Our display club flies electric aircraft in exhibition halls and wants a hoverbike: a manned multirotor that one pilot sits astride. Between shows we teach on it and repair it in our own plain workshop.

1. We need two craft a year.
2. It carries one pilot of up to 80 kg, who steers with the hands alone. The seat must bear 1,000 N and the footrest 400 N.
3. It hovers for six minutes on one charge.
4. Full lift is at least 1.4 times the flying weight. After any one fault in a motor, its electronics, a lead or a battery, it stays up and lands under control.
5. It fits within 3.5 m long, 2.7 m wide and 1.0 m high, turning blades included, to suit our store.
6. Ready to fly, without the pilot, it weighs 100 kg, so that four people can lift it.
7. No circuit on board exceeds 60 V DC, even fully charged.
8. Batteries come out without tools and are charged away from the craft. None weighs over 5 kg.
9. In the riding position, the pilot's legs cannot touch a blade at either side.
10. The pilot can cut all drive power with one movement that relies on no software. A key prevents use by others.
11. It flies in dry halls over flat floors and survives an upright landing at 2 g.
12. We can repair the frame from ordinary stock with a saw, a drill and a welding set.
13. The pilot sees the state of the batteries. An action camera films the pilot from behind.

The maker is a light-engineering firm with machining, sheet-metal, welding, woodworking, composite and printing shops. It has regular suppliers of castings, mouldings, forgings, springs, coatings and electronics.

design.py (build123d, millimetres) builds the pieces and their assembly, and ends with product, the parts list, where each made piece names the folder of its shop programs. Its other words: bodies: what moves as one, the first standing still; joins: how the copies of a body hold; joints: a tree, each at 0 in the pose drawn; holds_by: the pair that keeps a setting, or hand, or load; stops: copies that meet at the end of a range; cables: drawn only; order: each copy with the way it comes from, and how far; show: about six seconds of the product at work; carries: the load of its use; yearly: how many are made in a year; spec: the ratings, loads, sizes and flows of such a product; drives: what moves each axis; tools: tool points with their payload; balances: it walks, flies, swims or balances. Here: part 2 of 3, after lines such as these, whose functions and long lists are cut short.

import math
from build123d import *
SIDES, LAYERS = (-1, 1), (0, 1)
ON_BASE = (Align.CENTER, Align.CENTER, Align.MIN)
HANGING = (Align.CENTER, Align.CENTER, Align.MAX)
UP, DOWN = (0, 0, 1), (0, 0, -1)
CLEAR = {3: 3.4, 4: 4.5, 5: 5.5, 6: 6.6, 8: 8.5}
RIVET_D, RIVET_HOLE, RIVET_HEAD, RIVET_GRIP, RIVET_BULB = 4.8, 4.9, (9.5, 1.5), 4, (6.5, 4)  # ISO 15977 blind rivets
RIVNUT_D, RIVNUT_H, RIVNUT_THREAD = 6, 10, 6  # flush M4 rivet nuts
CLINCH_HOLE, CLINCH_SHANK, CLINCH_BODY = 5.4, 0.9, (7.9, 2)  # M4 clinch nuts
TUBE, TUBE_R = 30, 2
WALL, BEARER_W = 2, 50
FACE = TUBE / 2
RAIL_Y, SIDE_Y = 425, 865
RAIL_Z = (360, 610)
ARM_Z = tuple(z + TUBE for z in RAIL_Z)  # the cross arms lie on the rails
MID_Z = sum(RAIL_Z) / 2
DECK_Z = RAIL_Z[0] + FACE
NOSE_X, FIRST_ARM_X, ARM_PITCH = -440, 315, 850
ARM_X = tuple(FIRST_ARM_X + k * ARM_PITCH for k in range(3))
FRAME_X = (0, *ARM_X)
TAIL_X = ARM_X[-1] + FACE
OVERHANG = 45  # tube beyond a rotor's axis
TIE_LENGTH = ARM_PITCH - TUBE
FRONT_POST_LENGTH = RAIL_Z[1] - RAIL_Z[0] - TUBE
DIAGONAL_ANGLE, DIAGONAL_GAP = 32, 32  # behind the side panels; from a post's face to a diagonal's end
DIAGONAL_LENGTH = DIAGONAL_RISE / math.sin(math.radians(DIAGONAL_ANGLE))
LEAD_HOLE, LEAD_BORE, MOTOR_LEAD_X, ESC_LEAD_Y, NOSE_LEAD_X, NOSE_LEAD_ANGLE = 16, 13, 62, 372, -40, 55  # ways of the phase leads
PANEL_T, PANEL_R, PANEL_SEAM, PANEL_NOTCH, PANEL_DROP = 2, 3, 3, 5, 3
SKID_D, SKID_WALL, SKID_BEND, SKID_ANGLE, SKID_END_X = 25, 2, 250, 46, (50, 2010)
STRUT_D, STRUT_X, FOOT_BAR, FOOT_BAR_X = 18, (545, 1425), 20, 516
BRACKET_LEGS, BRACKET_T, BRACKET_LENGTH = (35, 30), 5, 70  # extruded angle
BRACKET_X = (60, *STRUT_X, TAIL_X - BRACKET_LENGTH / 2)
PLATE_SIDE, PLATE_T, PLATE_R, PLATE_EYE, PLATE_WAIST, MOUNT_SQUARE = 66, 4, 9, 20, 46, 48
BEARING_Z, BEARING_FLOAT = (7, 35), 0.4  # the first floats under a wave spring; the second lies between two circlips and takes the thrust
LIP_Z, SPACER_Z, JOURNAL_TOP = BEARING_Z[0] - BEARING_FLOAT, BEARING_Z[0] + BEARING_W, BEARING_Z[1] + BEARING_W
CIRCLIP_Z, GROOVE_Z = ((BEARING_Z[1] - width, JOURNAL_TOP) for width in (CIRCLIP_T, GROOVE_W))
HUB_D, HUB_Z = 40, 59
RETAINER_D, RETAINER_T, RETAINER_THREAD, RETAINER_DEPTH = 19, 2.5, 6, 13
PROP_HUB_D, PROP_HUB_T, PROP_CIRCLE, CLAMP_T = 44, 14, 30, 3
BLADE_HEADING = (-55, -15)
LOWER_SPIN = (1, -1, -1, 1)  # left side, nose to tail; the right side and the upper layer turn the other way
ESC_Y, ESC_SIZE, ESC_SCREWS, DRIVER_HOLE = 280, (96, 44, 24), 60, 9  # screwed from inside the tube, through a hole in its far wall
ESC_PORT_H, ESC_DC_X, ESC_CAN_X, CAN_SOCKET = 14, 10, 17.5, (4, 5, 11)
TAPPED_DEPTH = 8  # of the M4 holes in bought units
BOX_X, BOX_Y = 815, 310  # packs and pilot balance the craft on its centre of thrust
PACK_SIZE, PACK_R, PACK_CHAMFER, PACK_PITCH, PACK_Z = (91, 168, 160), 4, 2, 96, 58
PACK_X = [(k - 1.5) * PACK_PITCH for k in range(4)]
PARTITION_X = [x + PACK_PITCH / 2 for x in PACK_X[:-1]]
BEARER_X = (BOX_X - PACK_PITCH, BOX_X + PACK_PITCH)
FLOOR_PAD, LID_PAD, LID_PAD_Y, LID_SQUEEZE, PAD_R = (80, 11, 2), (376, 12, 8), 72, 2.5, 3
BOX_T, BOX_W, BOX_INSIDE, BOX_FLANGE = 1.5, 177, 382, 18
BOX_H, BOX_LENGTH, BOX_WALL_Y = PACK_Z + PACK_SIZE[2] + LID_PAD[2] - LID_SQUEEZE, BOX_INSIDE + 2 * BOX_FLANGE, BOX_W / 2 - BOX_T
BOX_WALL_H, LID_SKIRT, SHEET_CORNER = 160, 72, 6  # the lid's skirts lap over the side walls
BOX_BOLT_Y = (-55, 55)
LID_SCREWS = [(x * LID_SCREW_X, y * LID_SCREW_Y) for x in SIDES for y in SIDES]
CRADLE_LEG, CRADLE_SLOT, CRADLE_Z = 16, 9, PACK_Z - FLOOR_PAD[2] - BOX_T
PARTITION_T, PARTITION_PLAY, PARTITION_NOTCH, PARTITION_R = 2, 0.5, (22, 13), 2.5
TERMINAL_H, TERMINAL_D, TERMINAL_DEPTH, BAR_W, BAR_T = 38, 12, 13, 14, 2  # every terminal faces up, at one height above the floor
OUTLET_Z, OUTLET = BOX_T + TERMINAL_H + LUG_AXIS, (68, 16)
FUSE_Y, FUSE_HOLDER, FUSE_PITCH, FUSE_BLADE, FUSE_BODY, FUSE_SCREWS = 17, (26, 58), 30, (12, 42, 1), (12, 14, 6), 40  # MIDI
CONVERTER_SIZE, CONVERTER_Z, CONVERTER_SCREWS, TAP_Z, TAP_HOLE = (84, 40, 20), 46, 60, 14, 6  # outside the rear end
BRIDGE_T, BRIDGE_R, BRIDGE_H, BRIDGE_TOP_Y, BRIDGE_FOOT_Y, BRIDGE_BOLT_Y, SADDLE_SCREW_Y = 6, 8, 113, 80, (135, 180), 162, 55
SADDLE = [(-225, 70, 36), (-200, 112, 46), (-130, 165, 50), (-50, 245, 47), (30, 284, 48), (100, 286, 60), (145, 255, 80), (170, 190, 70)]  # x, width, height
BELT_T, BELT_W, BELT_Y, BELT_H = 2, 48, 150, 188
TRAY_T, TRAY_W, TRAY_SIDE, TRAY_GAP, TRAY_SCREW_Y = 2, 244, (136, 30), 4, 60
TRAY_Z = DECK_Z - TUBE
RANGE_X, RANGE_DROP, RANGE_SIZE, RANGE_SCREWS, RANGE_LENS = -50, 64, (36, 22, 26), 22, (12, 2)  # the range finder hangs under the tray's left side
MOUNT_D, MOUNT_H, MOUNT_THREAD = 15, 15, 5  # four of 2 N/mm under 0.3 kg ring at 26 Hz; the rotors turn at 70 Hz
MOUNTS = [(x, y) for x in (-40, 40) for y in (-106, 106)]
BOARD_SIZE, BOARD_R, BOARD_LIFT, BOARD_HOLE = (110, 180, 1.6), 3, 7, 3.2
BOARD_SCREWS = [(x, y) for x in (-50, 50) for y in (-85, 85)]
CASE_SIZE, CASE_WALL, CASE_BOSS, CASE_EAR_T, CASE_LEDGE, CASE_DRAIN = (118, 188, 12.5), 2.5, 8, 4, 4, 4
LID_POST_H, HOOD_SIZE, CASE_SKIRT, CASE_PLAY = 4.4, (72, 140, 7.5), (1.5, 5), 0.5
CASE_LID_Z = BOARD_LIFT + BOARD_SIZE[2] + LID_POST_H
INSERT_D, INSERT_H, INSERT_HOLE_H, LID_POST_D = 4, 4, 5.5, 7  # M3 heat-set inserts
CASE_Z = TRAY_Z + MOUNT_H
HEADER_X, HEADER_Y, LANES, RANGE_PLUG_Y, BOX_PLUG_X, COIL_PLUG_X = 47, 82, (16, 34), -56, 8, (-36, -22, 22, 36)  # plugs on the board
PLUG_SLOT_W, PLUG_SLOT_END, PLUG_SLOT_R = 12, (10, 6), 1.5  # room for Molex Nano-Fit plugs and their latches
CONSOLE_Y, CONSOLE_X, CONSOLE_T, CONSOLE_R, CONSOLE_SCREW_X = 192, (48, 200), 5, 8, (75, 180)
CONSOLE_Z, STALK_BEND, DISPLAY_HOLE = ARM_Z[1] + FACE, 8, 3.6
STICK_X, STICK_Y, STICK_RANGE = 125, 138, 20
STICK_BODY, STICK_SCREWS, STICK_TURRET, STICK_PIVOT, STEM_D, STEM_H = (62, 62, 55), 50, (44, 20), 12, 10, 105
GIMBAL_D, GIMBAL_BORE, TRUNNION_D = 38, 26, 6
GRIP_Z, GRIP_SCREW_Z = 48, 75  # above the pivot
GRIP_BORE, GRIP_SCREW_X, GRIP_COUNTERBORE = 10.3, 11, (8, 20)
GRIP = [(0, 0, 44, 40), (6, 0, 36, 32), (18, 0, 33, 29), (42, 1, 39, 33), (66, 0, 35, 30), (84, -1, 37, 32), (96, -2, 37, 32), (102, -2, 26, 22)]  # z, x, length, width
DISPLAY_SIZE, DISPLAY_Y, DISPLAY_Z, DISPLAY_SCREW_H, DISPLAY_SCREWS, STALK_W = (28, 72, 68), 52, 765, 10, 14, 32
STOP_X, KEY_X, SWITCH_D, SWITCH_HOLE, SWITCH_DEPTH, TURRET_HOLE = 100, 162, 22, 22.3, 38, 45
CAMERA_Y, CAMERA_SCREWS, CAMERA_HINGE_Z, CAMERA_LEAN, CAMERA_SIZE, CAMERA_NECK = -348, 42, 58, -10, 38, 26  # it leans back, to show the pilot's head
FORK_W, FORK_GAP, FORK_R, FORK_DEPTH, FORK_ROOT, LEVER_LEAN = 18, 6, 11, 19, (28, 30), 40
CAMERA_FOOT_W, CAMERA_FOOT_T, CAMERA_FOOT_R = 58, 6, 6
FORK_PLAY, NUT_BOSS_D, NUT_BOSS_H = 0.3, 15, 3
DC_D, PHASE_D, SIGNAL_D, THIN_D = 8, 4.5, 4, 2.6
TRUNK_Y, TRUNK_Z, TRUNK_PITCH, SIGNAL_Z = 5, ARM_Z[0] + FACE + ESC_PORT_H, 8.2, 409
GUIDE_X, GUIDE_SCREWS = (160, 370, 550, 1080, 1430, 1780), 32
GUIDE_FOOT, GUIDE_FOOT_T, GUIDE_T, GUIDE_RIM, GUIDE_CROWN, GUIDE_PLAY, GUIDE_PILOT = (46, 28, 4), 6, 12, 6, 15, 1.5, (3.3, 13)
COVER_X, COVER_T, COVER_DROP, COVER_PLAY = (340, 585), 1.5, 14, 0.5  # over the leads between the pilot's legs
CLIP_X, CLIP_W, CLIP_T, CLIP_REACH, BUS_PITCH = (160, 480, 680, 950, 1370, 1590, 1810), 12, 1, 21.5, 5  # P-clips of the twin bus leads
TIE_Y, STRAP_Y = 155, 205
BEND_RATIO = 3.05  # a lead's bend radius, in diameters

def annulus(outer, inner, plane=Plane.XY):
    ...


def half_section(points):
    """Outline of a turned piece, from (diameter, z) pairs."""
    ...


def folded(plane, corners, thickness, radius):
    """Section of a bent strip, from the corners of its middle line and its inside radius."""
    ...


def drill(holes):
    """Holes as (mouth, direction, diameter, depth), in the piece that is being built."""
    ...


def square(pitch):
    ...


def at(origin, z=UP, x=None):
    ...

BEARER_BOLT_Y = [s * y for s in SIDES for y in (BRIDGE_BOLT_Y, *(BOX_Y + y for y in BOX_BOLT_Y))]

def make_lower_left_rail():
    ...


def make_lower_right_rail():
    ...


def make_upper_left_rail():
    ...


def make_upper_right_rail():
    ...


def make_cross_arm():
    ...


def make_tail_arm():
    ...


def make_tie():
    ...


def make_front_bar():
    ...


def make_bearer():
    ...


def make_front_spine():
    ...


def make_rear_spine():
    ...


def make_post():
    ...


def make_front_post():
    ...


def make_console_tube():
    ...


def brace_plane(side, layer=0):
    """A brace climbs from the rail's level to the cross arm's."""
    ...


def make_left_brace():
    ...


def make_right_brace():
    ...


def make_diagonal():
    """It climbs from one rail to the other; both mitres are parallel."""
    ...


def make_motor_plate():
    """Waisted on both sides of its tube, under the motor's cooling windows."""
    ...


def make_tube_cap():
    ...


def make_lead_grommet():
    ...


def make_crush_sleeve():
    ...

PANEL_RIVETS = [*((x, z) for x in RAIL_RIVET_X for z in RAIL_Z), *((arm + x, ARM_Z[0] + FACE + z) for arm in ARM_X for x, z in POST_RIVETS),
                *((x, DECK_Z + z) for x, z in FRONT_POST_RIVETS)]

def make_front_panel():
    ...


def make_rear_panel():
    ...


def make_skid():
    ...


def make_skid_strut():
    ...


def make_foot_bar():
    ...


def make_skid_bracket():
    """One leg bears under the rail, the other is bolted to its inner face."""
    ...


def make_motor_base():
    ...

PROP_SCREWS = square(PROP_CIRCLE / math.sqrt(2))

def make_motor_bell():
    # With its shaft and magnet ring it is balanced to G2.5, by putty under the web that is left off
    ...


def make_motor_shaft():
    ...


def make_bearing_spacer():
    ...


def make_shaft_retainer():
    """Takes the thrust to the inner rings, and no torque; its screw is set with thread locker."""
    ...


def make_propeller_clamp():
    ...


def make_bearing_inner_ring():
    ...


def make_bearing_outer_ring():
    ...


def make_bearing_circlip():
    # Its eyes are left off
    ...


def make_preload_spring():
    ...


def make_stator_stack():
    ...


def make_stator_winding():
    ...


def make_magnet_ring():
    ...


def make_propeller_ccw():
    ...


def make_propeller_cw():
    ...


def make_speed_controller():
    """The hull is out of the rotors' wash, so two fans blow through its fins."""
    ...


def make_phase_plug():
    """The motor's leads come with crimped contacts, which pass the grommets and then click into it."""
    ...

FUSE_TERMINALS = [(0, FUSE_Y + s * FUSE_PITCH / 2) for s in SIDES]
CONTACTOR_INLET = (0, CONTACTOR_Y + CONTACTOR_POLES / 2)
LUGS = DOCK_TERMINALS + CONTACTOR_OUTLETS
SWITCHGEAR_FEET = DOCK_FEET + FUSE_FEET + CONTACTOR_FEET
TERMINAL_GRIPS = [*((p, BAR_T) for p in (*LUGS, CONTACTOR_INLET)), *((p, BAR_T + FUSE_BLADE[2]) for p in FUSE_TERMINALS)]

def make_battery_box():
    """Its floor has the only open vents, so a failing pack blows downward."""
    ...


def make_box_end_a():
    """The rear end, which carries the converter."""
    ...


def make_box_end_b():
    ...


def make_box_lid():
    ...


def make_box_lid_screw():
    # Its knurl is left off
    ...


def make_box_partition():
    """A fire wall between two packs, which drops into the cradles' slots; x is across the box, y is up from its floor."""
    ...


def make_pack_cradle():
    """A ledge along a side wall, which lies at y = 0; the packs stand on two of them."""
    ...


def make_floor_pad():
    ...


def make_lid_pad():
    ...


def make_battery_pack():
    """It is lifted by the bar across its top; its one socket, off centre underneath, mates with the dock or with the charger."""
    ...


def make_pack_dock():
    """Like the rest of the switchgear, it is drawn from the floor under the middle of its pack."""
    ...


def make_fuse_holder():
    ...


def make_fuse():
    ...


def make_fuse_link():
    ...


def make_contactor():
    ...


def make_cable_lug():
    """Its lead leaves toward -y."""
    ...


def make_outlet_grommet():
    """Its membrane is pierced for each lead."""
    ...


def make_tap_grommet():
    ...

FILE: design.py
# Saddle

def make_saddle_bridge():
    low, high = BRIDGE_T / 2, BRIDGE_H - BRIDGE_T / 2
    half = [(BRIDGE_FOOT_Y[1], low), (BRIDGE_FOOT_Y[0], low), (BRIDGE_TOP_Y, high)]
    with BuildPart() as bridge:
        extrude(folded(Plane.YZ, [(-y, z) for y, z in half] + half[::-1], BRIDGE_T, BRIDGE_R), FACE, both=True)
        drill([hole for s in SIDES for hole in (((0, s * BRIDGE_BOLT_Y, 0), UP, CLEAR[8], BRIDGE_T), ((0, s * SADDLE_SCREW_Y, BRIDGE_H), DOWN, CLEAR[6], BRIDGE_T))])
    return bridge.part


SADDLE_SCREWS = [(x - BOX_X, s * SADDLE_SCREW_Y) for x in BEARER_X for s in SIDES]


def make_saddle():
    with BuildPart() as saddle:
        for x, width, height in SADDLE:
            with BuildSketch(Plane.YZ.offset(x)) as section:
                Rectangle(width, height, align=(Align.CENTER, Align.MIN))
                fillet(section.vertices().group_by(Axis.Y)[-1], 0.7 * height)
        loft()
        drill([((x, y, 0), UP, 6, 14) for x, y in SADDLE_SCREWS])
    return saddle.part


def make_lap_belt():
    half = [(BRIDGE_BOLT_Y + 14, BELT_T / 2), (BELT_Y - 3, BELT_T / 2), (BELT_Y, BELT_H - 45), (BELT_Y - 45, BELT_H)]
    section = folded(Plane.YZ, [(-y, z) for y, z in half] + half[::-1], BELT_T, 3)
    with BuildPart() as belt:
        extrude(section, BELT_W / 2, both=True)
        with Locations(*[(s * (BELT_W / 2 + FACE - 1), 0, -1) for s in SIDES]):
            Box(BELT_W, 3 * BELT_Y, BRIDGE_H, align=ON_BASE, mode=Mode.SUBTRACT)
        with Locations((0, 0, BELT_H)):
            Box(BELT_W + 8, 70, 14, align=ON_BASE)
        drill([((0, s * BRIDGE_BOLT_Y, 0), UP, CLEAR[8], BELT_T) for s in SIDES])
    return belt.part


# Avionics

def make_avionics_tray():
    """z = 0 is the top of its floor. Its sides are bent up between the bearers, and a tab down for the range finder."""
    t, (length, height) = TRAY_T, TRAY_SIDE
    side, floor, tab = TRAY_W / 2 - t / 2, -t / 2, (RANGE_X - RANGE_SIZE[0] / 2, RANGE_X + RANGE_SIZE[0] / 2)
    flanges = ((1, height, -length / 2, length / 2), (-1, height, tab[1] + TRAY_GAP, length / 2), (-1, -RANGE_DROP - RANGE_SIZE[2] / 2, *tab))
    with BuildPart() as tray:
        with BuildSketch():
            RectangleRounded(2 * (PACK_PITCH + FACE), TRAY_W - 4 * t, SHEET_CORNER)
        extrude(amount=-t)
        for s, top, start, end in flanges:
            extrude(folded(Plane.YZ.offset(start), [(0, floor), (s * side, floor), (s * side, top)], t, t), end - start, dir=(1, 0, 0))
        drill([((x, y, 0), DOWN, CLEAR[4], t) for x, y in MOUNTS])
        drill([((x - BOX_X, s * TRAY_SCREW_Y, 0), DOWN, CLEAR[4], t) for x in BEARER_X for s in SIDES])
        drill([((RANGE_X + s * RANGE_SCREWS / 2, -TRAY_W / 2, -RANGE_DROP), (0, 1, 0), CLEAR[3], t) for s in SIDES])
    return tray.part


def make_range_finder():
    """Its back lies on y = 0, and its two lenses look down."""
    length, depth, height = RANGE_SIZE
    with BuildPart() as finder:
        Box(*RANGE_SIZE, align=(Align.CENTER, Align.MAX, Align.CENTER))
        fillet(finder.edges().filter_by(Axis.Z), PAD_R)
        drill([((s * length / 4, -depth / 2, -height / 2), UP, *RANGE_LENS) for s in SIDES])
        drill([((s * RANGE_SCREWS / 2, 0, 0), (0, -1, 0), 3, TAPPED_DEPTH) for s in SIDES])
    return finder.part


def make_rubber_mount():
    with BuildPart() as mount:
        Cylinder(MOUNT_D / 2, MOUNT_H, align=ON_BASE)
        drill([((0, 0, 0), UP, 4, MOUNT_THREAD), ((0, 0, MOUNT_H), DOWN, 4, MOUNT_THREAD)])
    return mount.part


def make_computer_case():
    """A ledge bears the board's rim, under the plugs; the floor drains at its corners."""
    length, width, height = CASE_SIZE
    with BuildPart() as case:
        with BuildSketch():
            RectangleRounded(length, width, BOARD_R + CASE_WALL)
        extrude(amount=height)
        with BuildSketch():
            with Locations(*[(x, 0) for x, y in MOUNTS[::2]]):
                SlotOverall(2 * MOUNTS[1][1] + MOUNT_D, MOUNT_D, rotation=90)
        extrude(amount=CASE_EAR_T)
        for floor, rim in ((BOARD_LIFT, CASE_WALL), (CASE_WALL, CASE_WALL + CASE_LEDGE)):
            with BuildSketch(Plane.XY.offset(floor)):
                RectangleRounded(length - 2 * rim, width - 2 * rim, BOARD_R)
            extrude(amount=height, mode=Mode.SUBTRACT)
        with Locations(*BOARD_SCREWS):
            Cylinder(CASE_BOSS / 2, BOARD_LIFT, align=ON_BASE)
        drill([((x, y, BOARD_LIFT), DOWN, INSERT_D, INSERT_HOLE_H) for x, y in BOARD_SCREWS])
        drill([((x, y, 0), UP, CLEAR[4], CASE_EAR_T) for x, y in MOUNTS])
        drill([((s * HEADER_X, e * (HEADER_Y - CASE_BOSS), 0), UP, CASE_DRAIN, CASE_WALL) for s in SIDES for e in SIDES])
    return case.part


def make_computer_lid():
    """Its posts clamp the board, and its skirt laps over the case; the sockets stand in its four slots, and a hood covers the tall parts."""
    skirt_t, skirt_h = CASE_SKIRT
    rear = LANES[1] + PLUG_SLOT_END[0]
    with BuildPart() as lid:
        for grow, top, mode in ((CASE_PLAY + skirt_t, CASE_WALL, Mode.ADD), (CASE_PLAY, 0, Mode.SUBTRACT)):
            with BuildSketch(Plane.XY.offset(-skirt_h)):
                RectangleRounded(CASE_SIZE[0] + 2 * grow, CASE_SIZE[1] + 2 * grow, BOARD_R + CASE_WALL + grow)
            extrude(amount=skirt_h + top, mode=mode)
        with BuildSketch():
            for x, start in ((-HEADER_X, RANGE_PLUG_Y - PLUG_SLOT_END[0]), (HEADER_X, -rear)):
                with Locations((x, start)):
                    RectangleRounded(PLUG_SLOT_W, rear - start, PLUG_SLOT_R, align=(Align.CENTER, Align.MIN))
            with GridLocations(0, 2 * HEADER_Y, 1, 2):
                RectangleRounded(2 * (COIL_PLUG_X[-1] + PLUG_SLOT_END[1]), PLUG_SLOT_W, PLUG_SLOT_R)
        extrude(amount=CASE_WALL, mode=Mode.SUBTRACT)
        for wall, mode in ((CASE_WALL, Mode.ADD), (0, Mode.SUBTRACT)):
            with BuildSketch():
                RectangleRounded(HOOD_SIZE[0] + 2 * wall, HOOD_SIZE[1] + 2 * wall, BOARD_R + wall)
            extrude(amount=HOOD_SIZE[2] + wall, mode=mode)
        with Locations(*BOARD_SCREWS):
            Cylinder(LID_POST_D / 2, LID_POST_H, align=HANGING)
            Hole(CLEAR[3] / 2)
    return lid.part


def make_flight_computer():
    with BuildPart() as board:
        with BuildSketch():
            RectangleRounded(*BOARD_SIZE[:2], BOARD_R)
            with Locations(*BOARD_SCREWS):
                Circle(BOARD_HOLE / 2, mode=Mode.SUBTRACT)
        extrude(amount=BOARD_SIZE[2])
    return board.part


def make_converter():
    with BuildPart() as unit:
        Box(*CONVERTER_SIZE, align=ON_BASE)
        fillet(unit.edges().filter_by(Axis.Z), 4)
        drill([((s * CONVERTER_SCREWS / 2, 0, 0), UP, 4, TAPPED_DEPTH) for s in SIDES])
    return unit.part


# Controls

def make_console():
    """The plate that carries the sticks, with a stalk bent up for each display."""
    t, top = CONSOLE_T, DISPLAY_Z - CONSOLE_Z + 2 * DISPLAY_SCREW_H
    edge = CONSOLE_X[0] + t + STALK_BEND
    with BuildPart() as console:
        with BuildSketch() as plate:
            with Locations((edge, 0)):
                RectangleRounded(CONSOLE_X[1] - edge, 2 * CONSOLE_Y + TUBE, CONSOLE_R, align=(Align.MIN, Align.CENTER))
            with Locations(*[(edge, s * DISPLAY_Y + e * (STALK_W / 2 + t / 2)) for s in SIDES for e in SIDES]):
                SlotOverall(3 * t, t, mode=Mode.SUBTRACT)
        extrude(amount=t)
        for s in SIDES:
            stalk = folded(Plane.XZ.offset(s * DISPLAY_Y), [(CONSOLE_X[0] + t / 2, top), (CONSOLE_X[0] + t / 2, t / 2), (edge + 2 * t, t / 2)], t, STALK_BEND)
            extrude(stalk, STALK_W / 2, both=True)
        drill([((CONSOLE_X[0], y, z - CONSOLE_Z), (1, 0, 0), DISPLAY_HOLE, t) for y, z in DISPLAY_HOLES])
        drill([((x, s * CONSOLE_Y, 0), UP, CLEAR[4], t) for x in CONSOLE_SCREW_X for s in SIDES])
        drill([((x, 0, 0), UP, SWITCH_HOLE, t) for x in (STOP_X, KEY_X)])  # 22 mm panel switches
        for s in SIDES:
            drill([((STICK_X, s * STICK_Y, 0), UP, TURRET_HOLE, t), *(((STICK_X + x, s * STICK_Y + y, 0), UP, CLEAR[4], t) for x, y in square(STICK_SCREWS))])
    return console.part


DISPLAY_HOLES = [(s * DISPLAY_Y + e * DISPLAY_SCREWS / 2, DISPLAY_Z + DISPLAY_SCREW_H) for s in SIDES for e in SIDES]


def make_stick_base():
    """Origin at the pivot. The square gate in its turret stops the stem."""
    turret_d, turret_h = STICK_TURRET
    top, swing = STICK_PIVOT + turret_h, math.radians(STICK_RANGE)
    with BuildPart() as base:
        with Locations((0, 0, STICK_PIVOT)):
            Box(*STICK_BODY, align=HANGING)
        fillet(base.edges().filter_by(Axis.Z), 4)
        with Locations((0, 0, STICK_PIVOT)):
            Cylinder(turret_d / 2, turret_h, align=ON_BASE)
        fillet(base.edges().group_by(Axis.Z)[-1], 3)
        Cylinder(GIMBAL_D / 2 + 2, 2 * STICK_PIVOT + 1, mode=Mode.SUBTRACT)
        with BuildSketch():
            Rectangle(*[STEM_D / math.cos(swing)] * 2)
        with BuildSketch(Plane.XY.offset(top)):
            Rectangle(*[STEM_D / math.cos(swing) + 2 * top * math.tan(swing)] * 2)
        loft(ruled=True, mode=Mode.SUBTRACT)
        Cylinder(TRUNNION_D / 2 + 0.03, GIMBAL_D + 16, rotation=(90, 0, 0), mode=Mode.SUBTRACT)
        drill([((x, y, STICK_PIVOT), DOWN, 4, 9) for x, y in square(STICK_SCREWS)])
    return base.part


def make_stick_gimbal():
    with BuildPart() as gimbal:
        Cylinder(GIMBAL_D / 2, 10)
        Cylinder(TRUNNION_D / 2, GIMBAL_D + 15.8, rotation=(90, 0, 0))
        Cylinder(GIMBAL_BORE / 2, 10, mode=Mode.SUBTRACT)
        Cylinder(TRUNNION_D / 2 + 0.03, GIMBAL_D - 4, rotation=(0, 90, 0), mode=Mode.SUBTRACT)
    return gimbal.part


def make_stick_stem():
    with BuildPart() as stem:
        Cylinder(STEM_D / 2, STEM_H, align=ON_BASE)
        chamfer(stem.edges().group_by(Axis.Z)[-1], 1)
        Box(2 * TRUNNION_D + 2, STEM_D + 2, STEM_D)
        Cylinder(TRUNNION_D / 2, GIMBAL_D - 4.2, rotation=(0, 90, 0))
        drill([((STEM_D / 2, 0, GRIP_SCREW_Z), (-1, 0, 0), 4, STEM_D)])
    return stem.part


def make_stick_grip():
    with BuildPart() as grip:
        for z, x, length, width in GRIP:
            with BuildSketch(Plane.XY.offset(GRIP_Z + z)):
                with Locations((x, 0)):
                    Ellipse(length / 2, width / 2)
        loft()
        drill([((0, 0, GRIP_Z), UP, GRIP_BORE, STEM_H - GRIP_Z), ((-STEM_D, 0, GRIP_SCREW_Z), (1, 0, 0), CLEAR[4], STEM_D + GRIP_SCREW_X),
               ((GRIP_SCREW_X, 0, GRIP_SCREW_Z), (1, 0, 0), *GRIP_COUNTERBORE)])
    return grip.part


def make_display():
    """Origin at the lower edge of the face toward the pilot."""
    depth, width, height = DISPLAY_SIZE
    with BuildPart() as display:
        Box(depth, width, height, align=(Align.MAX, Align.CENTER, Align.MIN))
        fillet(display.edges().filter_by(Axis.X), 5)
        with Locations((0, 0, height / 2 + DISPLAY_SCREW_H)):
            Box(2, width - 12, height - 3 * DISPLAY_SCREW_H - 2, mode=Mode.SUBTRACT)
        drill([((0, e * DISPLAY_SCREWS / 2, DISPLAY_SCREW_H), (-1, 0, 0), 3, 7) for e in SIDES])
    return display.part


def make_stop_button():
    """A mushroom head inside its guard collar."""
    with BuildPart() as button:
        revolve(half_section([(0, -SWITCH_DEPTH), (SWITCH_D, -SWITCH_DEPTH), (SWITCH_D, 0), (40, 0), (46, 20), (42, 20), (37, 4), (16, 4), (16, 11), (30, 11), (30, 15), (20, 19), (0, 19)]))
    return button.part


def make_key_switch():
    with BuildPart() as switch:
        revolve(half_section([(0, -SWITCH_DEPTH), (SWITCH_D, -SWITCH_DEPTH), (SWITCH_D, 0), (29, 0), (26, 6), (0, 6)]))
        with BuildSketch(Plane.XZ):
            with Locations((0, 13)):
                RectangleRounded(18, 18, 5)
        extrude(amount=1.2, both=True)
    return switch.part


def make_switch_nut():
    with BuildPart() as nut:
        with BuildSketch():
            RegularPolygon(13.5, 6, major_radius=False)
            Circle(SWITCH_D / 2, mode=Mode.SUBTRACT)
        extrude(amount=4)
    return nut.part


# Camera

def make_camera_post():
    with BuildPart() as post:
        with BuildSketch():
            RectangleRounded(TUBE, CAMERA_FOOT_W, CAMERA_FOOT_R)
        extrude(amount=CAMERA_FOOT_T)
        with BuildSketch(Plane.XY.offset(CAMERA_FOOT_T)):
            Rectangle(*FORK_ROOT)
        with BuildSketch(Plane.XY.offset(CAMERA_HINGE_Z / 2)):
            Rectangle(2 * FORK_R, FORK_W)
        loft()
        with BuildSketch(Plane.XZ):
            with Locations((0, CAMERA_HINGE_Z)):
                Circle(FORK_R)
                Rectangle(2 * FORK_R, CAMERA_HINGE_Z / 2, align=(Align.CENTER, Align.MAX))
        extrude(amount=FORK_W / 2, both=True)
        with BuildSketch(Plane.XZ.offset(-FORK_W / 2)):
            with Locations((0, CAMERA_HINGE_Z)):
                Circle(NUT_BOSS_D / 2)
                RegularPolygon((NUTS[5][0] + FORK_PLAY) / 2, 6, major_radius=False, mode=Mode.SUBTRACT)
        extrude(amount=-NUT_BOSS_H)
        with Locations((0, 0, CAMERA_HINGE_Z - FORK_DEPTH)):
            Box(TUBE, FORK_GAP + FORK_PLAY, CAMERA_HINGE_Z, align=ON_BASE, mode=Mode.SUBTRACT)
        drill([((0, -FORK_W / 2, CAMERA_HINGE_Z), (0, 1, 0), CLEAR[5], FORK_W), *(((0, s * CAMERA_SCREWS / 2, 0), UP, CLEAR[4], CAMERA_FOOT_T) for s in SIDES)])
    return post.part


def make_camera():
    """Origin at its hinge; it looks along -x."""
    with BuildPart() as camera:
        with Locations((0, 0, CAMERA_NECK)):
            Box(CAMERA_SIZE - 4, CAMERA_SIZE, CAMERA_SIZE, align=ON_BASE)
        fillet(camera.edges().filter_by(Axis.X), 6)
        with Locations((2 - CAMERA_SIZE / 2, 0, CAMERA_NECK + CAMERA_SIZE / 2)):
            Cylinder(10, 6, rotation=(0, 90, 0))
        with BuildSketch(Plane.XZ):
            Circle(FORK_R - 1)
            Rectangle(2 * FORK_R - 2, CAMERA_NECK, align=(Align.CENTER, Align.MIN))
            Circle(CLEAR[5] / 2, mode=Mode.SUBTRACT)
        extrude(amount=FORK_GAP / 2, both=True)
    return camera.part


def make_clamp_lever():
    with BuildPart() as lever:
        Cylinder(2.5, 25, align=HANGING)
        Cylinder(7, 22, align=ON_BASE)
        with BuildSketch(Plane.XY.offset(14)):
            SlotCenterPoint((20, 0), (40, 0), 11)
        extrude(amount=8)
    return lever.part


# Harness fittings

GUIDE_SLOT_Z = SIGNAL_Z - DECK_Z
GUIDE_WINDOW = (2 * (TRUNK_Y + GUIDE_PLAY) + DC_D, TRUNK_Z + (2 * len(PACK_X) - 1) * TRUNK_PITCH + DC_D / 2 + GUIDE_PLAY - SIGNAL_Z)
GUIDE_SLOT = (2 * (LANES[1] + GUIDE_PLAY) + SIGNAL_D, SIGNAL_D + 2 * GUIDE_PLAY)
GUIDE_H = GUIDE_SLOT_Z + GUIDE_WINDOW[1] + GUIDE_CROWN
GUIDE_FLANK = [(GUIDE_SLOT[0] / 2 + 2 * GUIDE_RIM, GUIDE_SLOT_Z), (GUIDE_WINDOW[0] / 2 + GUIDE_RIM, GUIDE_H)]


def make_loom_guide():
    """The power trunk runs through its upright window, the signal leads through the cross slot."""
    with BuildPart() as guide:
        with BuildSketch():
            RectangleRounded(*GUIDE_FOOT)
        extrude(amount=GUIDE_FOOT_T)
        with BuildSketch(Plane.YZ) as upright:
            half = [(GUIDE_FOOT[1] / 2, GUIDE_FOOT_T), *GUIDE_FLANK]
            Polygon(*half, *[(-y, z) for y, z in reversed(half)], align=None)
            fillet(upright.vertices().filter_by_position(Axis.Y, GUIDE_SLOT_Z - 1, GUIDE_H + 1), GUIDE_RIM)
            with Locations((0, GUIDE_SLOT_Z)):
                SlotOverall(*GUIDE_SLOT, mode=Mode.SUBTRACT)
                Rectangle(*GUIDE_WINDOW, align=(Align.CENTER, Align.MIN), mode=Mode.SUBTRACT)
        extrude(amount=GUIDE_T / 2, both=True)
        drill([((0, 0, GUIDE_H), DOWN, *GUIDE_PILOT), *(((s * GUIDE_SCREWS / 2, 0, 0), UP, CLEAR[4], GUIDE_FOOT_T) for s in SIDES)])
    return guide.part


COVER_SCREW_X = [x for x in GUIDE_X if COVER_X[0] < x < COVER_X[1]]


def make_trunk_cover():
    """It lies on two guides and follows their flanks; z = 0 is its underside."""
    (foot_y, foot_z), (top_y, top_z) = GUIDE_FLANK
    lean, depth = (foot_y - top_y) / (top_z - foot_z), top_z - foot_z + COVER_DROP
    top = top_y + COVER_T / 2 + COVER_PLAY
    half = [(top + lean * depth, -depth), (top, COVER_T / 2)]
    with BuildPart() as cover:
        extrude(folded(Plane.YZ.offset(COVER_X[0]), [(-y, z) for y, z in half] + half[::-1], COVER_T, COVER_T), COVER_X[1] - COVER_X[0], dir=(1, 0, 0))
        drill([((x, 0, 0), UP, CLEAR[4], COVER_T) for x in COVER_SCREW_X])
    return cover.part


def make_cable_clip():
    """Its doubled tab lies on z = 0, with the rivet at the origin."""
    eye = SIGNAL_D + 2 * CLIP_T
    with BuildPart() as clip:
        with BuildSketch(Plane.XZ):
            with Locations((-CLIP_W / 2, 0)):
                Rectangle(CLIP_W / 2 + CLIP_REACH, 2 * CLIP_T, align=Align.MIN)
            with Locations((CLIP_REACH, eye / 2)):
                SlotOverall(eye + BUS_PITCH + CLIP_T, eye)
                SlotCenterToCenter(BUS_PITCH, SIGNAL_D, mode=Mode.SUBTRACT)
        extrude(amount=CLIP_W / 2, both=True)
        Hole(CLEAR[5] / 2)
    return clip.part


def band(width, thickness):
    """Round a cross tube and the leads that lie along it."""
    height = TUBE + ESC_PORT_H + DC_D / 2 + 0.5
    with BuildPart() as loop:
        with BuildSketch(Plane.YZ):
            with Locations((0, height / 2 - TUBE)):
                RectangleRounded(TUBE + 2 * thickness, height + 2 * thickness, TUBE_R + thickness)
                RectangleRounded(TUBE, height, TUBE_R, mode=Mode.SUBTRACT)
        extrude(amount=width / 2, both=True)
    return loop.part


def make_cable_tie():
    return band(4.8, 1.2)


def make_cable_strap():
    return band(25, 2)


# Standard fasteners

HEADS = {"ISO4762": {3: (5.5, 3), 4: (7, 4), 5: (8.5, 5), 6: (10, 6), 8: (13, 8)}, "ISO7380": {3: (5.7, 1.65), 4: (7.6, 2.2), 6: (10.5, 3.3), 8: (14, 4.4)},
         "TAPPING": {4.2: (8, 3.5)}}
NUTS = {5: (8, 6), 8: (13, 9.2)}


def screw(standard, d, length):
    head_d, head_h = HEADS[standard][d]
    crown = [(head_d, 0.9 * head_h), (0.9 * head_d, head_h)] if standard == "ISO4762" else [(head_d, 0.2 * head_h), (0.85 * head_d, 0.6 * head_h), (0.55 * head_d, head_h)]
    tip = [(0.8 * d, -length), (d, 0.1 * d - length)]
    with BuildPart() as part:
        revolve(half_section([(0, -length), *tip, (d, 0), (head_d, 0), *crown, (0, head_h)]))
        with BuildSketch(Plane.XY.offset(head_h)):
            RegularPolygon(0.23 * head_d, 6)
        extrude(amount=-0.55 * head_h, mode=Mode.SUBTRACT)
    return part.part


def lock_nut(d):
    flats, height = NUTS[d]
    with BuildPart() as nut:
        with BuildSketch():
            RegularPolygon(flats / 2, 6, major_radius=False)
        extrude(amount=0.74 * height)
        Cylinder(0.45 * flats, height, align=ON_BASE)
        Hole(d / 2)
    return nut.part


def make_blind_rivet():
    """As set."""
    (head_d, head_h), (bulb_d, bulb_h), mandrel = RIVET_HEAD, RIVET_BULB, 0.55 * RIVET_D
    with BuildPart() as rivet:
        revolve(half_section([(0, -RIVET_GRIP - bulb_h), (RIVET_D, -RIVET_GRIP - bulb_h), (bulb_d, -RIVET_GRIP - bulb_h / 2), (bulb_d, -RIVET_GRIP), (RIVET_D, -RIVET_GRIP),
                              (RIVET_D, 0), (head_d, 0), (0.9 * head_d, head_h / 2), (RIVET_D, head_h), (mandrel, head_h), (mandrel, 0), (0, 0)]))
    return rivet.part


def make_rivet_nut():
    # The bulge that setting raises behind the wall is left off
    with BuildPart() as nut:
        extrude(annulus(RIVNUT_D, 4), -RIVNUT_H)
        drill([((0, 0, 0), DOWN, CLEAR[4], RIVNUT_H - RIVNUT_THREAD)])
    return nut.part


def make_clinch_nut():
    with BuildPart() as nut:
        extrude(annulus(CLINCH_BODY[0], 4), CLINCH_BODY[1])
        extrude(annulus(CLINCH_HOLE, 4), -CLINCH_SHANK)
    return nut.part


def make_case_insert():
    with BuildPart() as insert:
        extrude(annulus(INSERT_D, 3), -INSERT_H)
    return insert.part


# Places

class Rotor:
    """One of the sixteen drives. frame 0 is the nose, 1 to 3 are the cross arms."""

    def __init__(self, frame, side, layer):
        self.frame, self.side, self.layer = frame, side, layer
        self.name = f"{('nose', 'front', 'middle', 'tail')[frame]} {'left' if side < 0 else 'right'} {('lower', 'upper')[layer]} rotor"
        self.way = 1 - 2 * layer  # from its tube toward the other layer
        self.spin = -side * self.way * LOWER_SPIN[frame]
        self.x, self.y = (FRAME_X[frame], side * SIDE_Y) if frame else (NOSE_X, side * RAIL_Y)
        self.z = (ARM_Z if frame else RAIL_Z)[layer] + self.way * FACE
        self.inboard = Vector(0, -side, 0) if frame else Vector(1, 0, 0)
        self.axis = Vector(0, 0, self.way)
        self.foot = Vector(self.x, self.y, self.z)
        heading = math.radians(BLADE_HEADING[layer])
        self.plate = at(self.foot, self.axis, self.inboard)
        self.stator = self.plate * Pos(0, 0, PLATE_T)
        self.bell = at(self.foot + self.axis * PLATE_T, self.axis, (math.cos(heading), math.sin(heading), 0))
        self.propeller = Pos(self.foot + self.axis * (PLATE_T + HUB_Z + PROP_HUB_T / 2)) * Rot(0, 0, BLADE_HEADING[layer])
        self.cross = at((FRAME_X[frame], 0, self.z), self.axis, (0, side, 0))
        self.esc = self.cross * Pos(ESC_Y, 0, 0)
        self.grommets = [self.plate * Pos(x, 0, 0) for x in (MOTOR_LEAD_X, SIDE_Y - ESC_LEAD_Y if frame else NOSE_LEAD_X - NOSE_X)]


ROTORS = [Rotor(frame, side, layer) for frame in range(4) for side in SIDES for layer in LAYERS]
FLIP = Rot(180, 0, 0)
ACROSS = (0, 1, 0)
BOX_FEET = [Pos(BOX_X, s * BOX_Y, DECK_Z) for s in SIDES]
BOXES = [foot * Rot(0, 0, 90 - 90 * s) for foot, s in zip(BOX_FEET, SIDES)]
CELLS = [box * Pos(x, 0, BOX_T) for box in BOXES for x in PACK_X]  # the floor under each pack
CRADLES = [box * Rot(0, 0, 90 - 90 * s) * Pos(0, BOX_WALL_Y, CRADLE_Z) for box in BOXES for s in SIDES]
REAR_ENDS = [foot * at((BOX_INSIDE / 2, 0, 0), (1, 0, 0), ACROSS) for foot in BOX_FEET]  # their y is the height in the box
STICKS = [Pos(STICK_X, s * STICK_Y, CONSOLE_Z - STICK_PIVOT) for s in SIDES]
RAILS_AT = {(s, layer): Pos(0, s * RAIL_Y, RAIL_Z[layer]) * Rot(180 * layer, 0, 0) for s in SIDES for layer in LAYERS}
# Each bay has two diagonals: a V under the saddle, and its inverse behind it
DIAGONAL_RUN = DIAGONAL_LENGTH * math.cos(math.radians(DIAGONAL_ANGLE))
DIAGONALS = [Pos(x + ARM_PITCH / 2 + end * (TIE_LENGTH / 2 - DIAGONAL_GAP - vee * DIAGONAL_RUN), s * RAIL_Y, DECK_Z) * Rot(0, 0, 180 * (vee == (end < 0))) * Rot(0, -DIAGONAL_ANGLE, 0)
             for s in SIDES for x, vee in zip(ARM_X, (True, False)) for end in SIDES]
BRACKETS = [Pos(x, s * RAIL_Y, RAIL_Z[0]) * Rot(0, 0, 90 - 90 * s) for s in SIDES for x in BRACKET_X]  # their y points outboard
CLIPS = [at((x, s * (RAIL_Y - FACE), RAIL_Z[layer]), (0, -s, 0), (0, 0, 1 - 2 * layer)) for s in SIDES for layer in LAYERS for x in CLIP_X]
TRAY, CASE = Pos(BOX_X, 0, TRAY_Z), Pos(BOX_X, 0, CASE_Z)
CAMERA_FOOT = Pos(ARM_X[-1], CAMERA_Y, ARM_Z[1] + FACE)
CAMERA_HINGE = CAMERA_FOOT * Pos(0, 0, CAMERA_HINGE_Z)
CAMERA = CAMERA_HINGE * Rot(0, -CAMERA_LEAN, 0)
SADDLE_PLACE = Pos(BOX_X, 0, DECK_Z + BRIDGE_H)
CONSOLE_TOP = CONSOLE_Z + CONSOLE_T
RANGE_FINDER = TRAY * Pos(RANGE_X, -TRAY_W / 2, -RANGE_DROP)
GUIDE_NUTS = [Pos(x + s * GUIDE_SCREWS / 2, 0, DECK_Z) for x in GUIDE_X for s in SIDES]
TRAY_NUTS = [Pos(x, s * TRAY_SCREW_Y, TRAY_Z) * FLIP for x in BEARER_X for s in SIDES]
CONSOLE_NUTS = [Pos(x, s * CONSOLE_Y, CONSOLE_Z) for s in SIDES for x in CONSOLE_SCREW_X]
CAMERA_NUTS = [CAMERA_FOOT * Pos(0, s * CAMERA_SCREWS / 2, 0) for s in SIDES]
RIVET_NUTS = [*GUIDE_NUTS, *TRAY_NUTS, *CONSOLE_NUTS, *CAMERA_NUTS]
CAPS = [*(at((x, s * (SIDE_Y + OVERHANG), z), (0, s, 0)) for z in ARM_Z for x in ARM_X for s in SIDES),
        *(at((x, s * RAIL_Y, z), (way, 0, 0)) for z in RAIL_Z for s in SIDES for x, way in ((NOSE_X - OVERHANG, -1), (TAIL_X, 1))),
        *(at((-FACE, s * CONSOLE_Y, ARM_Z[1]), (-1, 0, 0)) for s in SIDES), at((TAIL_X, 0, RAIL_Z[0]), (1, 0, 0))]

if __name__ == "__main__":
    diagonal, cross_arm, tie, front_bar, bearer = make_diagonal(), make_cross_arm(), make_tie(), make_front_bar(), make_bearer()
    post, front_post, console_tube, left_brace, right_brace = make_post(), make_front_post(), make_console_tube(), make_left_brace(), make_right_brace()
    motor_plate, tube_cap, lead_grommet, crush_sleeve = make_motor_plate(), make_tube_cap(), make_lead_grommet(), make_crush_sleeve()
    front_panel, rear_panel, skid, skid_strut, bracket = make_front_panel(), make_rear_panel(), make_skid(), make_skid_strut(), make_skid_bracket()
    motor_base, motor_bell, motor_shaft, spacer, retainer = make_motor_base(), make_motor_bell(), make_motor_shaft(), make_bearing_spacer(), make_shaft_retainer()
    inner_ring, outer_ring, stack, winding, magnet_ring = make_bearing_inner_ring(), make_bearing_outer_ring(), make_stator_stack(), make_stator_winding(), make_magnet_ring()
    circlip, preload_spring = make_bearing_circlip(), make_preload_spring()
    ccw, cw, clamp, esc, phase_plug = make_propeller_ccw(), make_propeller_cw(), make_propeller_clamp(), make_speed_controller(), make_phase_plug()
    box, end_a, end_b, box_lid, partition = make_battery_box(), make_box_end_a(), make_box_end_b(), make_box_lid(), make_box_partition()
    floor_pad, cradle, lid_pad, pack, thumb_screw = make_floor_pad(), make_pack_cradle(), make_lid_pad(), make_battery_pack(), make_box_lid_screw()
    dock, holder, fuse, link, contactor, lug = make_pack_dock(), make_fuse_holder(), make_fuse(), make_fuse_link(), make_contactor(), make_cable_lug()
    outlet, tap_grommet = make_outlet_grommet(), make_tap_grommet()
    bridge, mount, converter, insert, guide, cable_tie = make_saddle_bridge(), make_rubber_mount(), make_converter(), make_case_insert(), make_loom_guide(), make_cable_tie()
    stick_base, gimbal, stem, grip, display, switch_nut = make_stick_base(), make_stick_gimbal(), make_stick_stem(), make_stick_grip(), make_display(), make_switch_nut()
    rivet, rivet_nut, clinch_nut, nut_m8, clip = make_blind_rivet(), make_rivet_nut(), make_clinch_nut(), lock_nut(8), make_cable_clip()
    m4x6, m4x8, m4x12, m4x16 = (screw("ISO7380", 4, length) for length in (6, 8, 12, 16))

    motor_screw, prop_screw, retainer_screw = screw("ISO4762", 5, 12), screw("ISO4762", 4, 25), screw("ISO7380", 6, 12)
    m8x45, m8x50 = screw("ISO7380", 8, 45), screw("ISO7380", 8, 50)
    grip_screw, display_screw, lid_screw = screw("ISO4762", 4, 16), screw("ISO7380", 3, 10), screw("ISO4762", 3, 12)
    terminal_screw, finder_screw, cover_screw = screw("ISO4762", 6, 12), screw("ISO7380", 3, 8), screw("TAPPING", 4.2, 13)
    assembly = Compound(children=[
        RAILS_AT[-1, 0] * make_lower_left_rail(),  # Lower left rail-1
        RAILS_AT[1, 0] * make_lower_right_rail(),  # Lower right rail-1
        RAILS_AT[-1, 1] * make_upper_left_rail(),  # Upper left rail-1
        RAILS_AT[1, 1] * make_upper_right_rail(),  # Upper right rail-1
        *[at((x, 0, ARM_Z[0]), UP, ACROSS) * cross_arm for x in ARM_X],  # Cross arm
        *[at((x, 0, ARM_Z[1]), DOWN, ACROSS) * cross_arm for x in ARM_X[:2]],  # Cross arm
        at((ARM_X[2], 0, ARM_Z[1]), DOWN, ACROSS) * make_tail_arm(),  # Tail arm-1
        *[Pos(x + ARM_PITCH / 2, s * SIDE_Y, z) * tie for z in ARM_Z for s in SIDES for x in ARM_X[:2]],  # Tie
        *[at((x, 0, z), UP, ACROSS) * tie for x, z in ((NOSE_X, RAIL_Z[0]), (NOSE_X, RAIL_Z[1]), (0, MID_Z))],  # Tie
        *[at((0, 0, z), way, ACROSS) * front_bar for z, way in zip(RAIL_Z, (UP, DOWN))],  # Front bar
        *[at((x, 0, RAIL_Z[0]), UP, ACROSS) * bearer for x in BEARER_X],  # Bearer
        Pos(0, 0, RAIL_Z[0]) * make_front_spine(),  # Front spine-1
        Pos(0, 0, RAIL_Z[0]) * make_rear_spine(),  # Rear spine-1
        *[at((x, s * RAIL_Y, ARM_Z[0] + FACE), (0, s, 0), UP) * post for x in ARM_X for s in SIDES],  # Post
        *[at((0, s * RAIL_Y, MID_Z + s * FRONT_POST_LENGTH / 2), (1, 0, 0), (0, 0, -s)) * front_post for s in SIDES],  # Front post
        *[Pos(0, s * CONSOLE_Y, ARM_Z[1]) * console_tube for s in SIDES],  # Console tube
        *[brace_plane(-1, layer).location * left_brace for layer in LAYERS],  # Left brace
        *[brace_plane(1, layer).location * right_brace for layer in LAYERS],  # Right brace
        *[place * diagonal for place in DIAGONALS],  # Diagonal
        *[r.plate * motor_plate for r in ROTORS],  # Motor plate
        *[place * rivet_nut for place in RIVET_NUTS],  # Rivet nut
        *[place * clip for place in CLIPS],  # Cable clip
        *[place * Pos(0, 0, 2 * CLIP_T) * rivet for place in CLIPS],  # Clip rivet
        *[place * tube_cap for place in CAPS],  # Tube cap
        *[place * lead_grommet for r in ROTORS for place in r.grommets],  # Lead grommet
        *[Pos(x, y, DECK_Z - TUBE + WALL) * crush_sleeve for x in BEARER_X for y in BEARER_BOLT_Y],  # Crush sleeve
        *[place * at((0, FACE - WALL, 0), (0, -1, 0)) * crush_sleeve for place in BRACKETS],  # Crush sleeve
        *[Pos(sum(SKID_END_X) / 2, s * RAIL_Y, SKID_D / 2) * Rot(0, 0, 90 - 90 * s) * skid for s in SIDES],  # Skid
        *[Pos(x, s * RAIL_Y, SKID_D / 2) * skid_strut for s in SIDES for x in STRUT_X],  # Skid strut
        at((FOOT_BAR_X, 0, SKID_D / 2), (1, 0, 0), ACROSS) * make_foot_bar(),  # Foot bar-1
        *[place * Pos(0, -FACE - BRACKET_T, -FACE - BRACKET_T) * bracket for place in BRACKETS],  # Skid bracket
        *[place * at((0, FACE, 0), (0, 1, 0)) * m8x50 for place in BRACKETS],  # Skid bolt
        *[place * at((0, -FACE - BRACKET_T, 0), (0, -1, 0)) * nut_m8 for place in BRACKETS],  # Skid nut
        *[at((0, s * (RAIL_Y + FACE + PANEL_T / 2) + PANEL_T / 2, 0), (0, -1, 0), (1, 0, 0)) * front_panel for s in SIDES],  # Front panel
        *[at((0, s * (RAIL_Y + FACE + PANEL_T / 2) + PANEL_T / 2, 0), (0, -1, 0), (1, 0, 0)) * rear_panel for s in SIDES],  # Rear panel
        *[at((x, s * (RAIL_Y + FACE + PANEL_T), z), (0, s, 0)) * rivet for s in SIDES for x, z in PANEL_RIVETS],  # Panel rivet
        *[r.stator * motor_base for r in ROTORS],  # Motor base
        *[r.stator * stack for r in ROTORS],  # Stator stack
        *[r.stator * winding for r in ROTORS],  # Stator winding
        *[r.stator * Pos(0, 0, z) * outer_ring for r in ROTORS for z in BEARING_Z],  # Bearing outer ring
        *[r.bell * Pos(0, 0, z) * inner_ring for r in ROTORS for z in BEARING_Z],  # Bearing inner ring
        *[r.stator * Pos(0, 0, z) * circlip for r in ROTORS for z in CIRCLIP_Z],  # Bearing circlip
        *[r.stator * Pos(0, 0, SPACER_Z) * preload_spring for r in ROTORS],  # Preload spring
        *[r.bell * Pos(0, 0, SPACER_Z) * spacer for r in ROTORS],  # Bearing spacer
        *[r.bell * motor_shaft for r in ROTORS],  # Motor shaft
        *[r.bell * motor_bell for r in ROTORS],  # Motor bell
        *[r.bell * magnet_ring for r in ROTORS],  # Magnet ring
        *[r.bell * Pos(0, 0, BEARING_Z[0] - RETAINER_T) * retainer for r in ROTORS],  # Shaft retainer
        *[r.bell * Pos(0, 0, BEARING_Z[0] - RETAINER_T) * FLIP * retainer_screw for r in ROTORS],  # Retainer screw
        *[r.propeller * ccw for r in ROTORS if r.spin > 0],  # Propeller CCW
        *[r.propeller * cw for r in ROTORS if r.spin < 0],  # Propeller CW
        *[r.bell * Pos(0, 0, HUB_Z + PROP_HUB_T) * clamp for r in ROTORS],  # Propeller clamp
        *[r.bell * Pos(x, y, HUB_Z + PROP_HUB_T + CLAMP_T) * prop_screw for r in ROTORS for x, y in PROP_SCREWS],  # Propeller screw
        *[r.plate * Pos(x, y, 0) * FLIP * motor_screw for r in ROTORS for x, y in square(MOUNT_SQUARE)],  # Motor screw
        *[r.esc * esc for r in ROTORS],  # Speed controller
        *[r.esc * Pos(s * ESC_SCREWS / 2, 0, -WALL) * FLIP * m4x8 for r in ROTORS for s in SIDES],  # Controller screw
        *[r.esc * Pos(ESC_SIZE[0] / 2, 0, 0) * phase_plug for r in ROTORS],  # Phase plug
        *[b * box for b in BOXES],  # Battery box
        *[end * Pos(0, (BOX_H + BOX_T) / 2, 0) * end_a for end in REAR_ENDS],  # Box end A
        *[foot * at((-BOX_INSIDE / 2, 0, (BOX_H + BOX_T) / 2), (-1, 0, 0), (0, -1, 0)) * end_b for foot in BOX_FEET],  # Box end B
        *[place * cradle for place in CRADLES],  # Pack cradle
        *[place * Pos(x, (FLOOR_PAD[1] + BOX_T) / 2 - CRADLE_LEG, BOX_T) * floor_pad for place in CRADLES for x in PACK_X],  # Floor pad
        *[cell * dock for cell in CELLS],  # Pack dock
        *[cell * holder for cell in CELLS],  # Fuse holder
        *[cell * contactor for cell in CELLS],  # Contactor
        *[cell * Pos(x, y, -BOX_T) * FLIP * m4x8 for cell in CELLS for x, y in SWITCHGEAR_FEET],  # Switchgear screw
        *[cell * Pos(0, (FUSE_TERMINALS[0][1] + CONTACTOR_INLET[1]) / 2, TERMINAL_H) * link for cell in CELLS],  # Fuse link
        *[cell * Pos(0, FUSE_Y, TERMINAL_H + BAR_T) * fuse for cell in CELLS],  # Fuse
        *[cell * Pos(x, y, TERMINAL_H) * lug for cell in CELLS for x, y in LUGS],  # Cable lug
        *[cell * Pos(x, y, TERMINAL_H + grip_t) * terminal_screw for cell in CELLS for (x, y), grip_t in TERMINAL_GRIPS],  # Terminal screw
        *[b * at((x, -BOX_W / 2, OUTLET_Z), (0, -1, 0), (1, 0, 0)) * outlet for b in BOXES for x in PACK_X],  # Outlet grommet
        *[end * Pos(0, TAP_Z, BOX_T) * tap_grommet for end in REAR_ENDS],  # Tap grommet
        *[end * Pos(0, CONVERTER_Z, BOX_T) * converter for end in REAR_ENDS],  # Converter
        *[end * Pos(s * CONVERTER_SCREWS / 2, CONVERTER_Z, 0) * FLIP * m4x8 for end in REAR_ENDS for s in SIDES],  # Converter screw
        *[b * Pos(x - BOX_X, y, BOX_T) * m8x45 for b in BOXES for x in BEARER_X for y in BOX_BOLT_Y],  # Box bolt
        *[b * Pos(x - BOX_X, y, -TUBE) * FLIP * nut_m8 for b in BOXES for x in BEARER_X for y in BOX_BOLT_Y],  # Box nut
        *[b * at((x - PARTITION_T / 2, 0, BOX_T), (1, 0, 0), ACROSS) * partition for b in BOXES for x in PARTITION_X],  # Box partition
        *[b * Pos(x, 0, PACK_Z) * pack for b in BOXES for x in PACK_X],  # Battery pack
        *[b * Pos(0, s * LID_PAD_Y, BOX_H - LID_PAD[2]) * lid_pad for b in BOXES for s in SIDES],  # Lid pad
        *[b * Pos(0, 0, BOX_H) * box_lid for b in BOXES],  # Box lid
        *[foot * Pos(x, y, BOX_H + BOX_T) * thumb_screw for foot in BOX_FEET for x, y in LID_SCREWS],  # Box lid screw
        *[foot * Pos(x, y, BOX_H - BOX_T) * FLIP * clinch_nut for foot in BOX_FEET for x, y in LID_SCREWS],  # Box lid nut
        *[Pos(x, 0, DECK_Z) * bridge for x in BEARER_X],  # Saddle bridge
        SADDLE_PLACE * make_saddle(),  # Saddle-1
        *[SADDLE_PLACE * Pos(x, y, -BRIDGE_T) * FLIP * screw("ISO7380", 6, 16) for x, y in SADDLE_SCREWS],  # Saddle screw
        Pos(BEARER_X[1], 0, DECK_Z + BRIDGE_T) * make_lap_belt(),  # Lap belt-1
        *[Pos(x, s * BRIDGE_BOLT_Y, DECK_Z + BRIDGE_T + belt) * m8x50 for x, belt in zip(BEARER_X, (0, BELT_T)) for s in SIDES],  # Bridge bolt
        *[Pos(x, s * BRIDGE_BOLT_Y, DECK_Z - TUBE) * FLIP * nut_m8 for x in BEARER_X for s in SIDES],  # Bridge nut
        TRAY * make_avionics_tray(),  # Avionics tray-1
        RANGE_FINDER * make_range_finder(),  # Range finder-1
        *[RANGE_FINDER * at((s * RANGE_SCREWS / 2, TRAY_T, 0), ACROSS) * finder_screw for s in SIDES],  # Range finder screw
        *[TRAY * Pos(x, y, 0) * mount for x, y in MOUNTS],  # Rubber mount
        *[place * Pos(0, 0, TRAY_T) * m4x12 for place in TRAY_NUTS],  # Tray screw
        *[TRAY * Pos(x, y, -TRAY_T) * FLIP * m4x6 for x, y in MOUNTS],  # Mount screw
        CASE * make_computer_case(),  # Computer case-1
        *[CASE * Pos(x, y, CASE_EAR_T) * m4x8 for x, y in MOUNTS],  # Case screw
        *[CASE * Pos(x, y, BOARD_LIFT) * insert for x, y in BOARD_SCREWS],  # Case insert
        CASE * Pos(0, 0, BOARD_LIFT) * make_flight_computer(),  # Flight computer-1
        CASE * Pos(0, 0, CASE_LID_Z) * make_computer_lid(),  # Computer lid-1
        *[CASE * Pos(x, y, CASE_LID_Z + CASE_WALL) * lid_screw for x, y in BOARD_SCREWS],  # Computer lid screw
        Pos(0, 0, CONSOLE_Z) * make_console(),  # Console-1
        *[place * Pos(0, 0, CONSOLE_T) * m4x16 for place in CONSOLE_NUTS],  # Console screw
        *[place * stick_base for place in STICKS],  # Stick base
        *[place * gimbal for place in STICKS],  # Stick gimbal
        *[place * stem for place in STICKS],  # Stick stem
        *[place * grip for place in STICKS],  # Stick grip
        *[place * at((GRIP_SCREW_X, 0, GRIP_SCREW_Z), (1, 0, 0)) * grip_screw for place in STICKS],  # Grip screw
        *[place * Pos(x, y, STICK_PIVOT + CONSOLE_T) * m4x12 for place in STICKS for x, y in square(STICK_SCREWS)],  # Stick screw
        *[Pos(CONSOLE_X[0], s * DISPLAY_Y, DISPLAY_Z) * display for s in SIDES],  # Display
        *[at((CONSOLE_X[0] + CONSOLE_T, y, z), (1, 0, 0)) * display_screw for y, z in DISPLAY_HOLES],  # Display screw
        Pos(STOP_X, 0, CONSOLE_TOP) * make_stop_button(),  # Stop button-1
        Pos(KEY_X, 0, CONSOLE_TOP) * make_key_switch(),  # Key switch-1
        *[Pos(x, 0, CONSOLE_Z) * FLIP * switch_nut for x in (STOP_X, KEY_X)],  # Switch nut
        CAMERA_FOOT * make_camera_post(),  # Camera post-1
        *[place * Pos(0, 0, CAMERA_FOOT_T) * m4x16 for place in CAMERA_NUTS],  # Camera post screw
        CAMERA * make_camera(),  # Camera-1
        CAMERA_HINGE * Rot(0, LEVER_LEAN, 0) * at((0, -FORK_W / 2, 0), (0, -1, 0), UP) * make_clamp_lever(),  # Clamp lever-1
        CAMERA_HINGE * at((0, FORK_W / 2, 0), (0, 1, 0), (1, 0, 0)) * lock_nut(5),  # Camera nut-1
        *[Pos(x, 0, DECK_Z) * guide for x in GUIDE_X],  # Loom guide
        *[place * Pos(0, 0, GUIDE_FOOT_T) * m4x16 for place in GUIDE_NUTS],  # Guide screw
        Pos(0, 0, DECK_Z + GUIDE_H) * make_trunk_cover(),  # Trunk cover-1
        *[Pos(x, 0, DECK_Z + GUIDE_H + COVER_T) * cover_screw for x in COVER_SCREW_X],  # Cover screw
        *[r.cross * Pos(TIE_Y, 0, 0) * cable_tie for r in ROTORS[:-1]],  # Cable tie
        ROTORS[-1].cross * Pos(STRAP_Y, 0, 0) * make_cable_strap(),  # Cable strap-1
    ])


# Electrics: any one lead, plug, fuse, converter or processor may fail, and fourteen rotors at least still run and obey
#   52 V, eight rails: one 14-cell pack each (14 Ah, 115 A in hover, 220 A peak), through its dock, its 200 A fuse and its contactor, to two speed controllers
#     (120 A, each with its own fans) whose rotors stand on opposite sides and turn opposite ways; a red and a black lead of 16 mm2 to each controller.
#     A pack's management board precharges them once its contactor has closed. No rail passes 60 V, so the frame needs no earth.
#     A flight warms a pack by 27 K; it is then lifted off its dock, and is cooled and charged away from the craft.
#   Motors: three phase leads of 6 mm2 each (silicone, 111 A peak), inside the tubes, to a keyed plug. They run sensorless and have no brake.
#   12 V, 5 A: two converters, each on the fused tap of the rear pack in its own box, and each enough alone; diodes join them on the flight computer.
#     Each pole of the key switch starts one, by its remote input; with the key out nothing draws on the packs.
#   Coils, 12 V, 2 A in all: each converter feeds them through a fuse and a pole of the stop button of its own; each coil has its own 0.5 A fuse, plug and lead.
#     No processor or transistor lies in this path, so a reset opens nothing; the stop button or the key opens all eight contactors.
#   3.3 V, 0.2 A, twice: the computer's two lanes, each with its fuse, regulator, processor, three inertial sensors, barometer, and one channel of both Hall sticks.
#   5 V, 0.5 A, twice, each with its fuse and regulator: the camera on one, the two displays and the range finder on the other.
#   The climb stick asks for a rate, and its centre holds the height that barometer and range finder give; the last metre down is flown at 0.3 m/s at most,
#     and on the ground the rotors idle until the stick is pushed up.
#   CAN: each lane has its own bus to all sixteen controllers, which obey the first and, when it falls silent, the second. On each side the first runs forward
#     along the lower rail and back along the upper one, the second the other way round, so a cut twin lead cuts no controller off; 120 ohm in the tail controllers.
#     A third bus, terminated on the computer, serves the packs' management boards (cell voltages, thermistors) and the displays.
#   Phase and power leads are single cores; each of the others is drawn as one sheath for all its cores and without its latching plugs

def lead(d, finish, corners):
    """A cable of straight runs, bent at each corner."""
    points = [Vector(p) for p in corners]
    ways = [(b - a).normalized() for a, b in zip(points, points[1:])]
    through = [(points[0], ways[0])]
    for corner, u, v in zip(points[1:], ways, ways[1:]):
        if (turn := math.radians(u.get_angle(v))) > 0.01:
            reach = BEND_RATIO * d * math.tan(turn / 2)
            through += [(corner - u * reach, u), (corner + v * reach, v)]
    through.append((points[-1], ways[-1]))
    return {"d": d, "finish": finish, "through": [["frame", [round(c, 2) for c in p], [round(c, 4) for c in u]] for p, u in through]}


def on(place, *points):
    return [(place * Pos(p)).position for p in points]
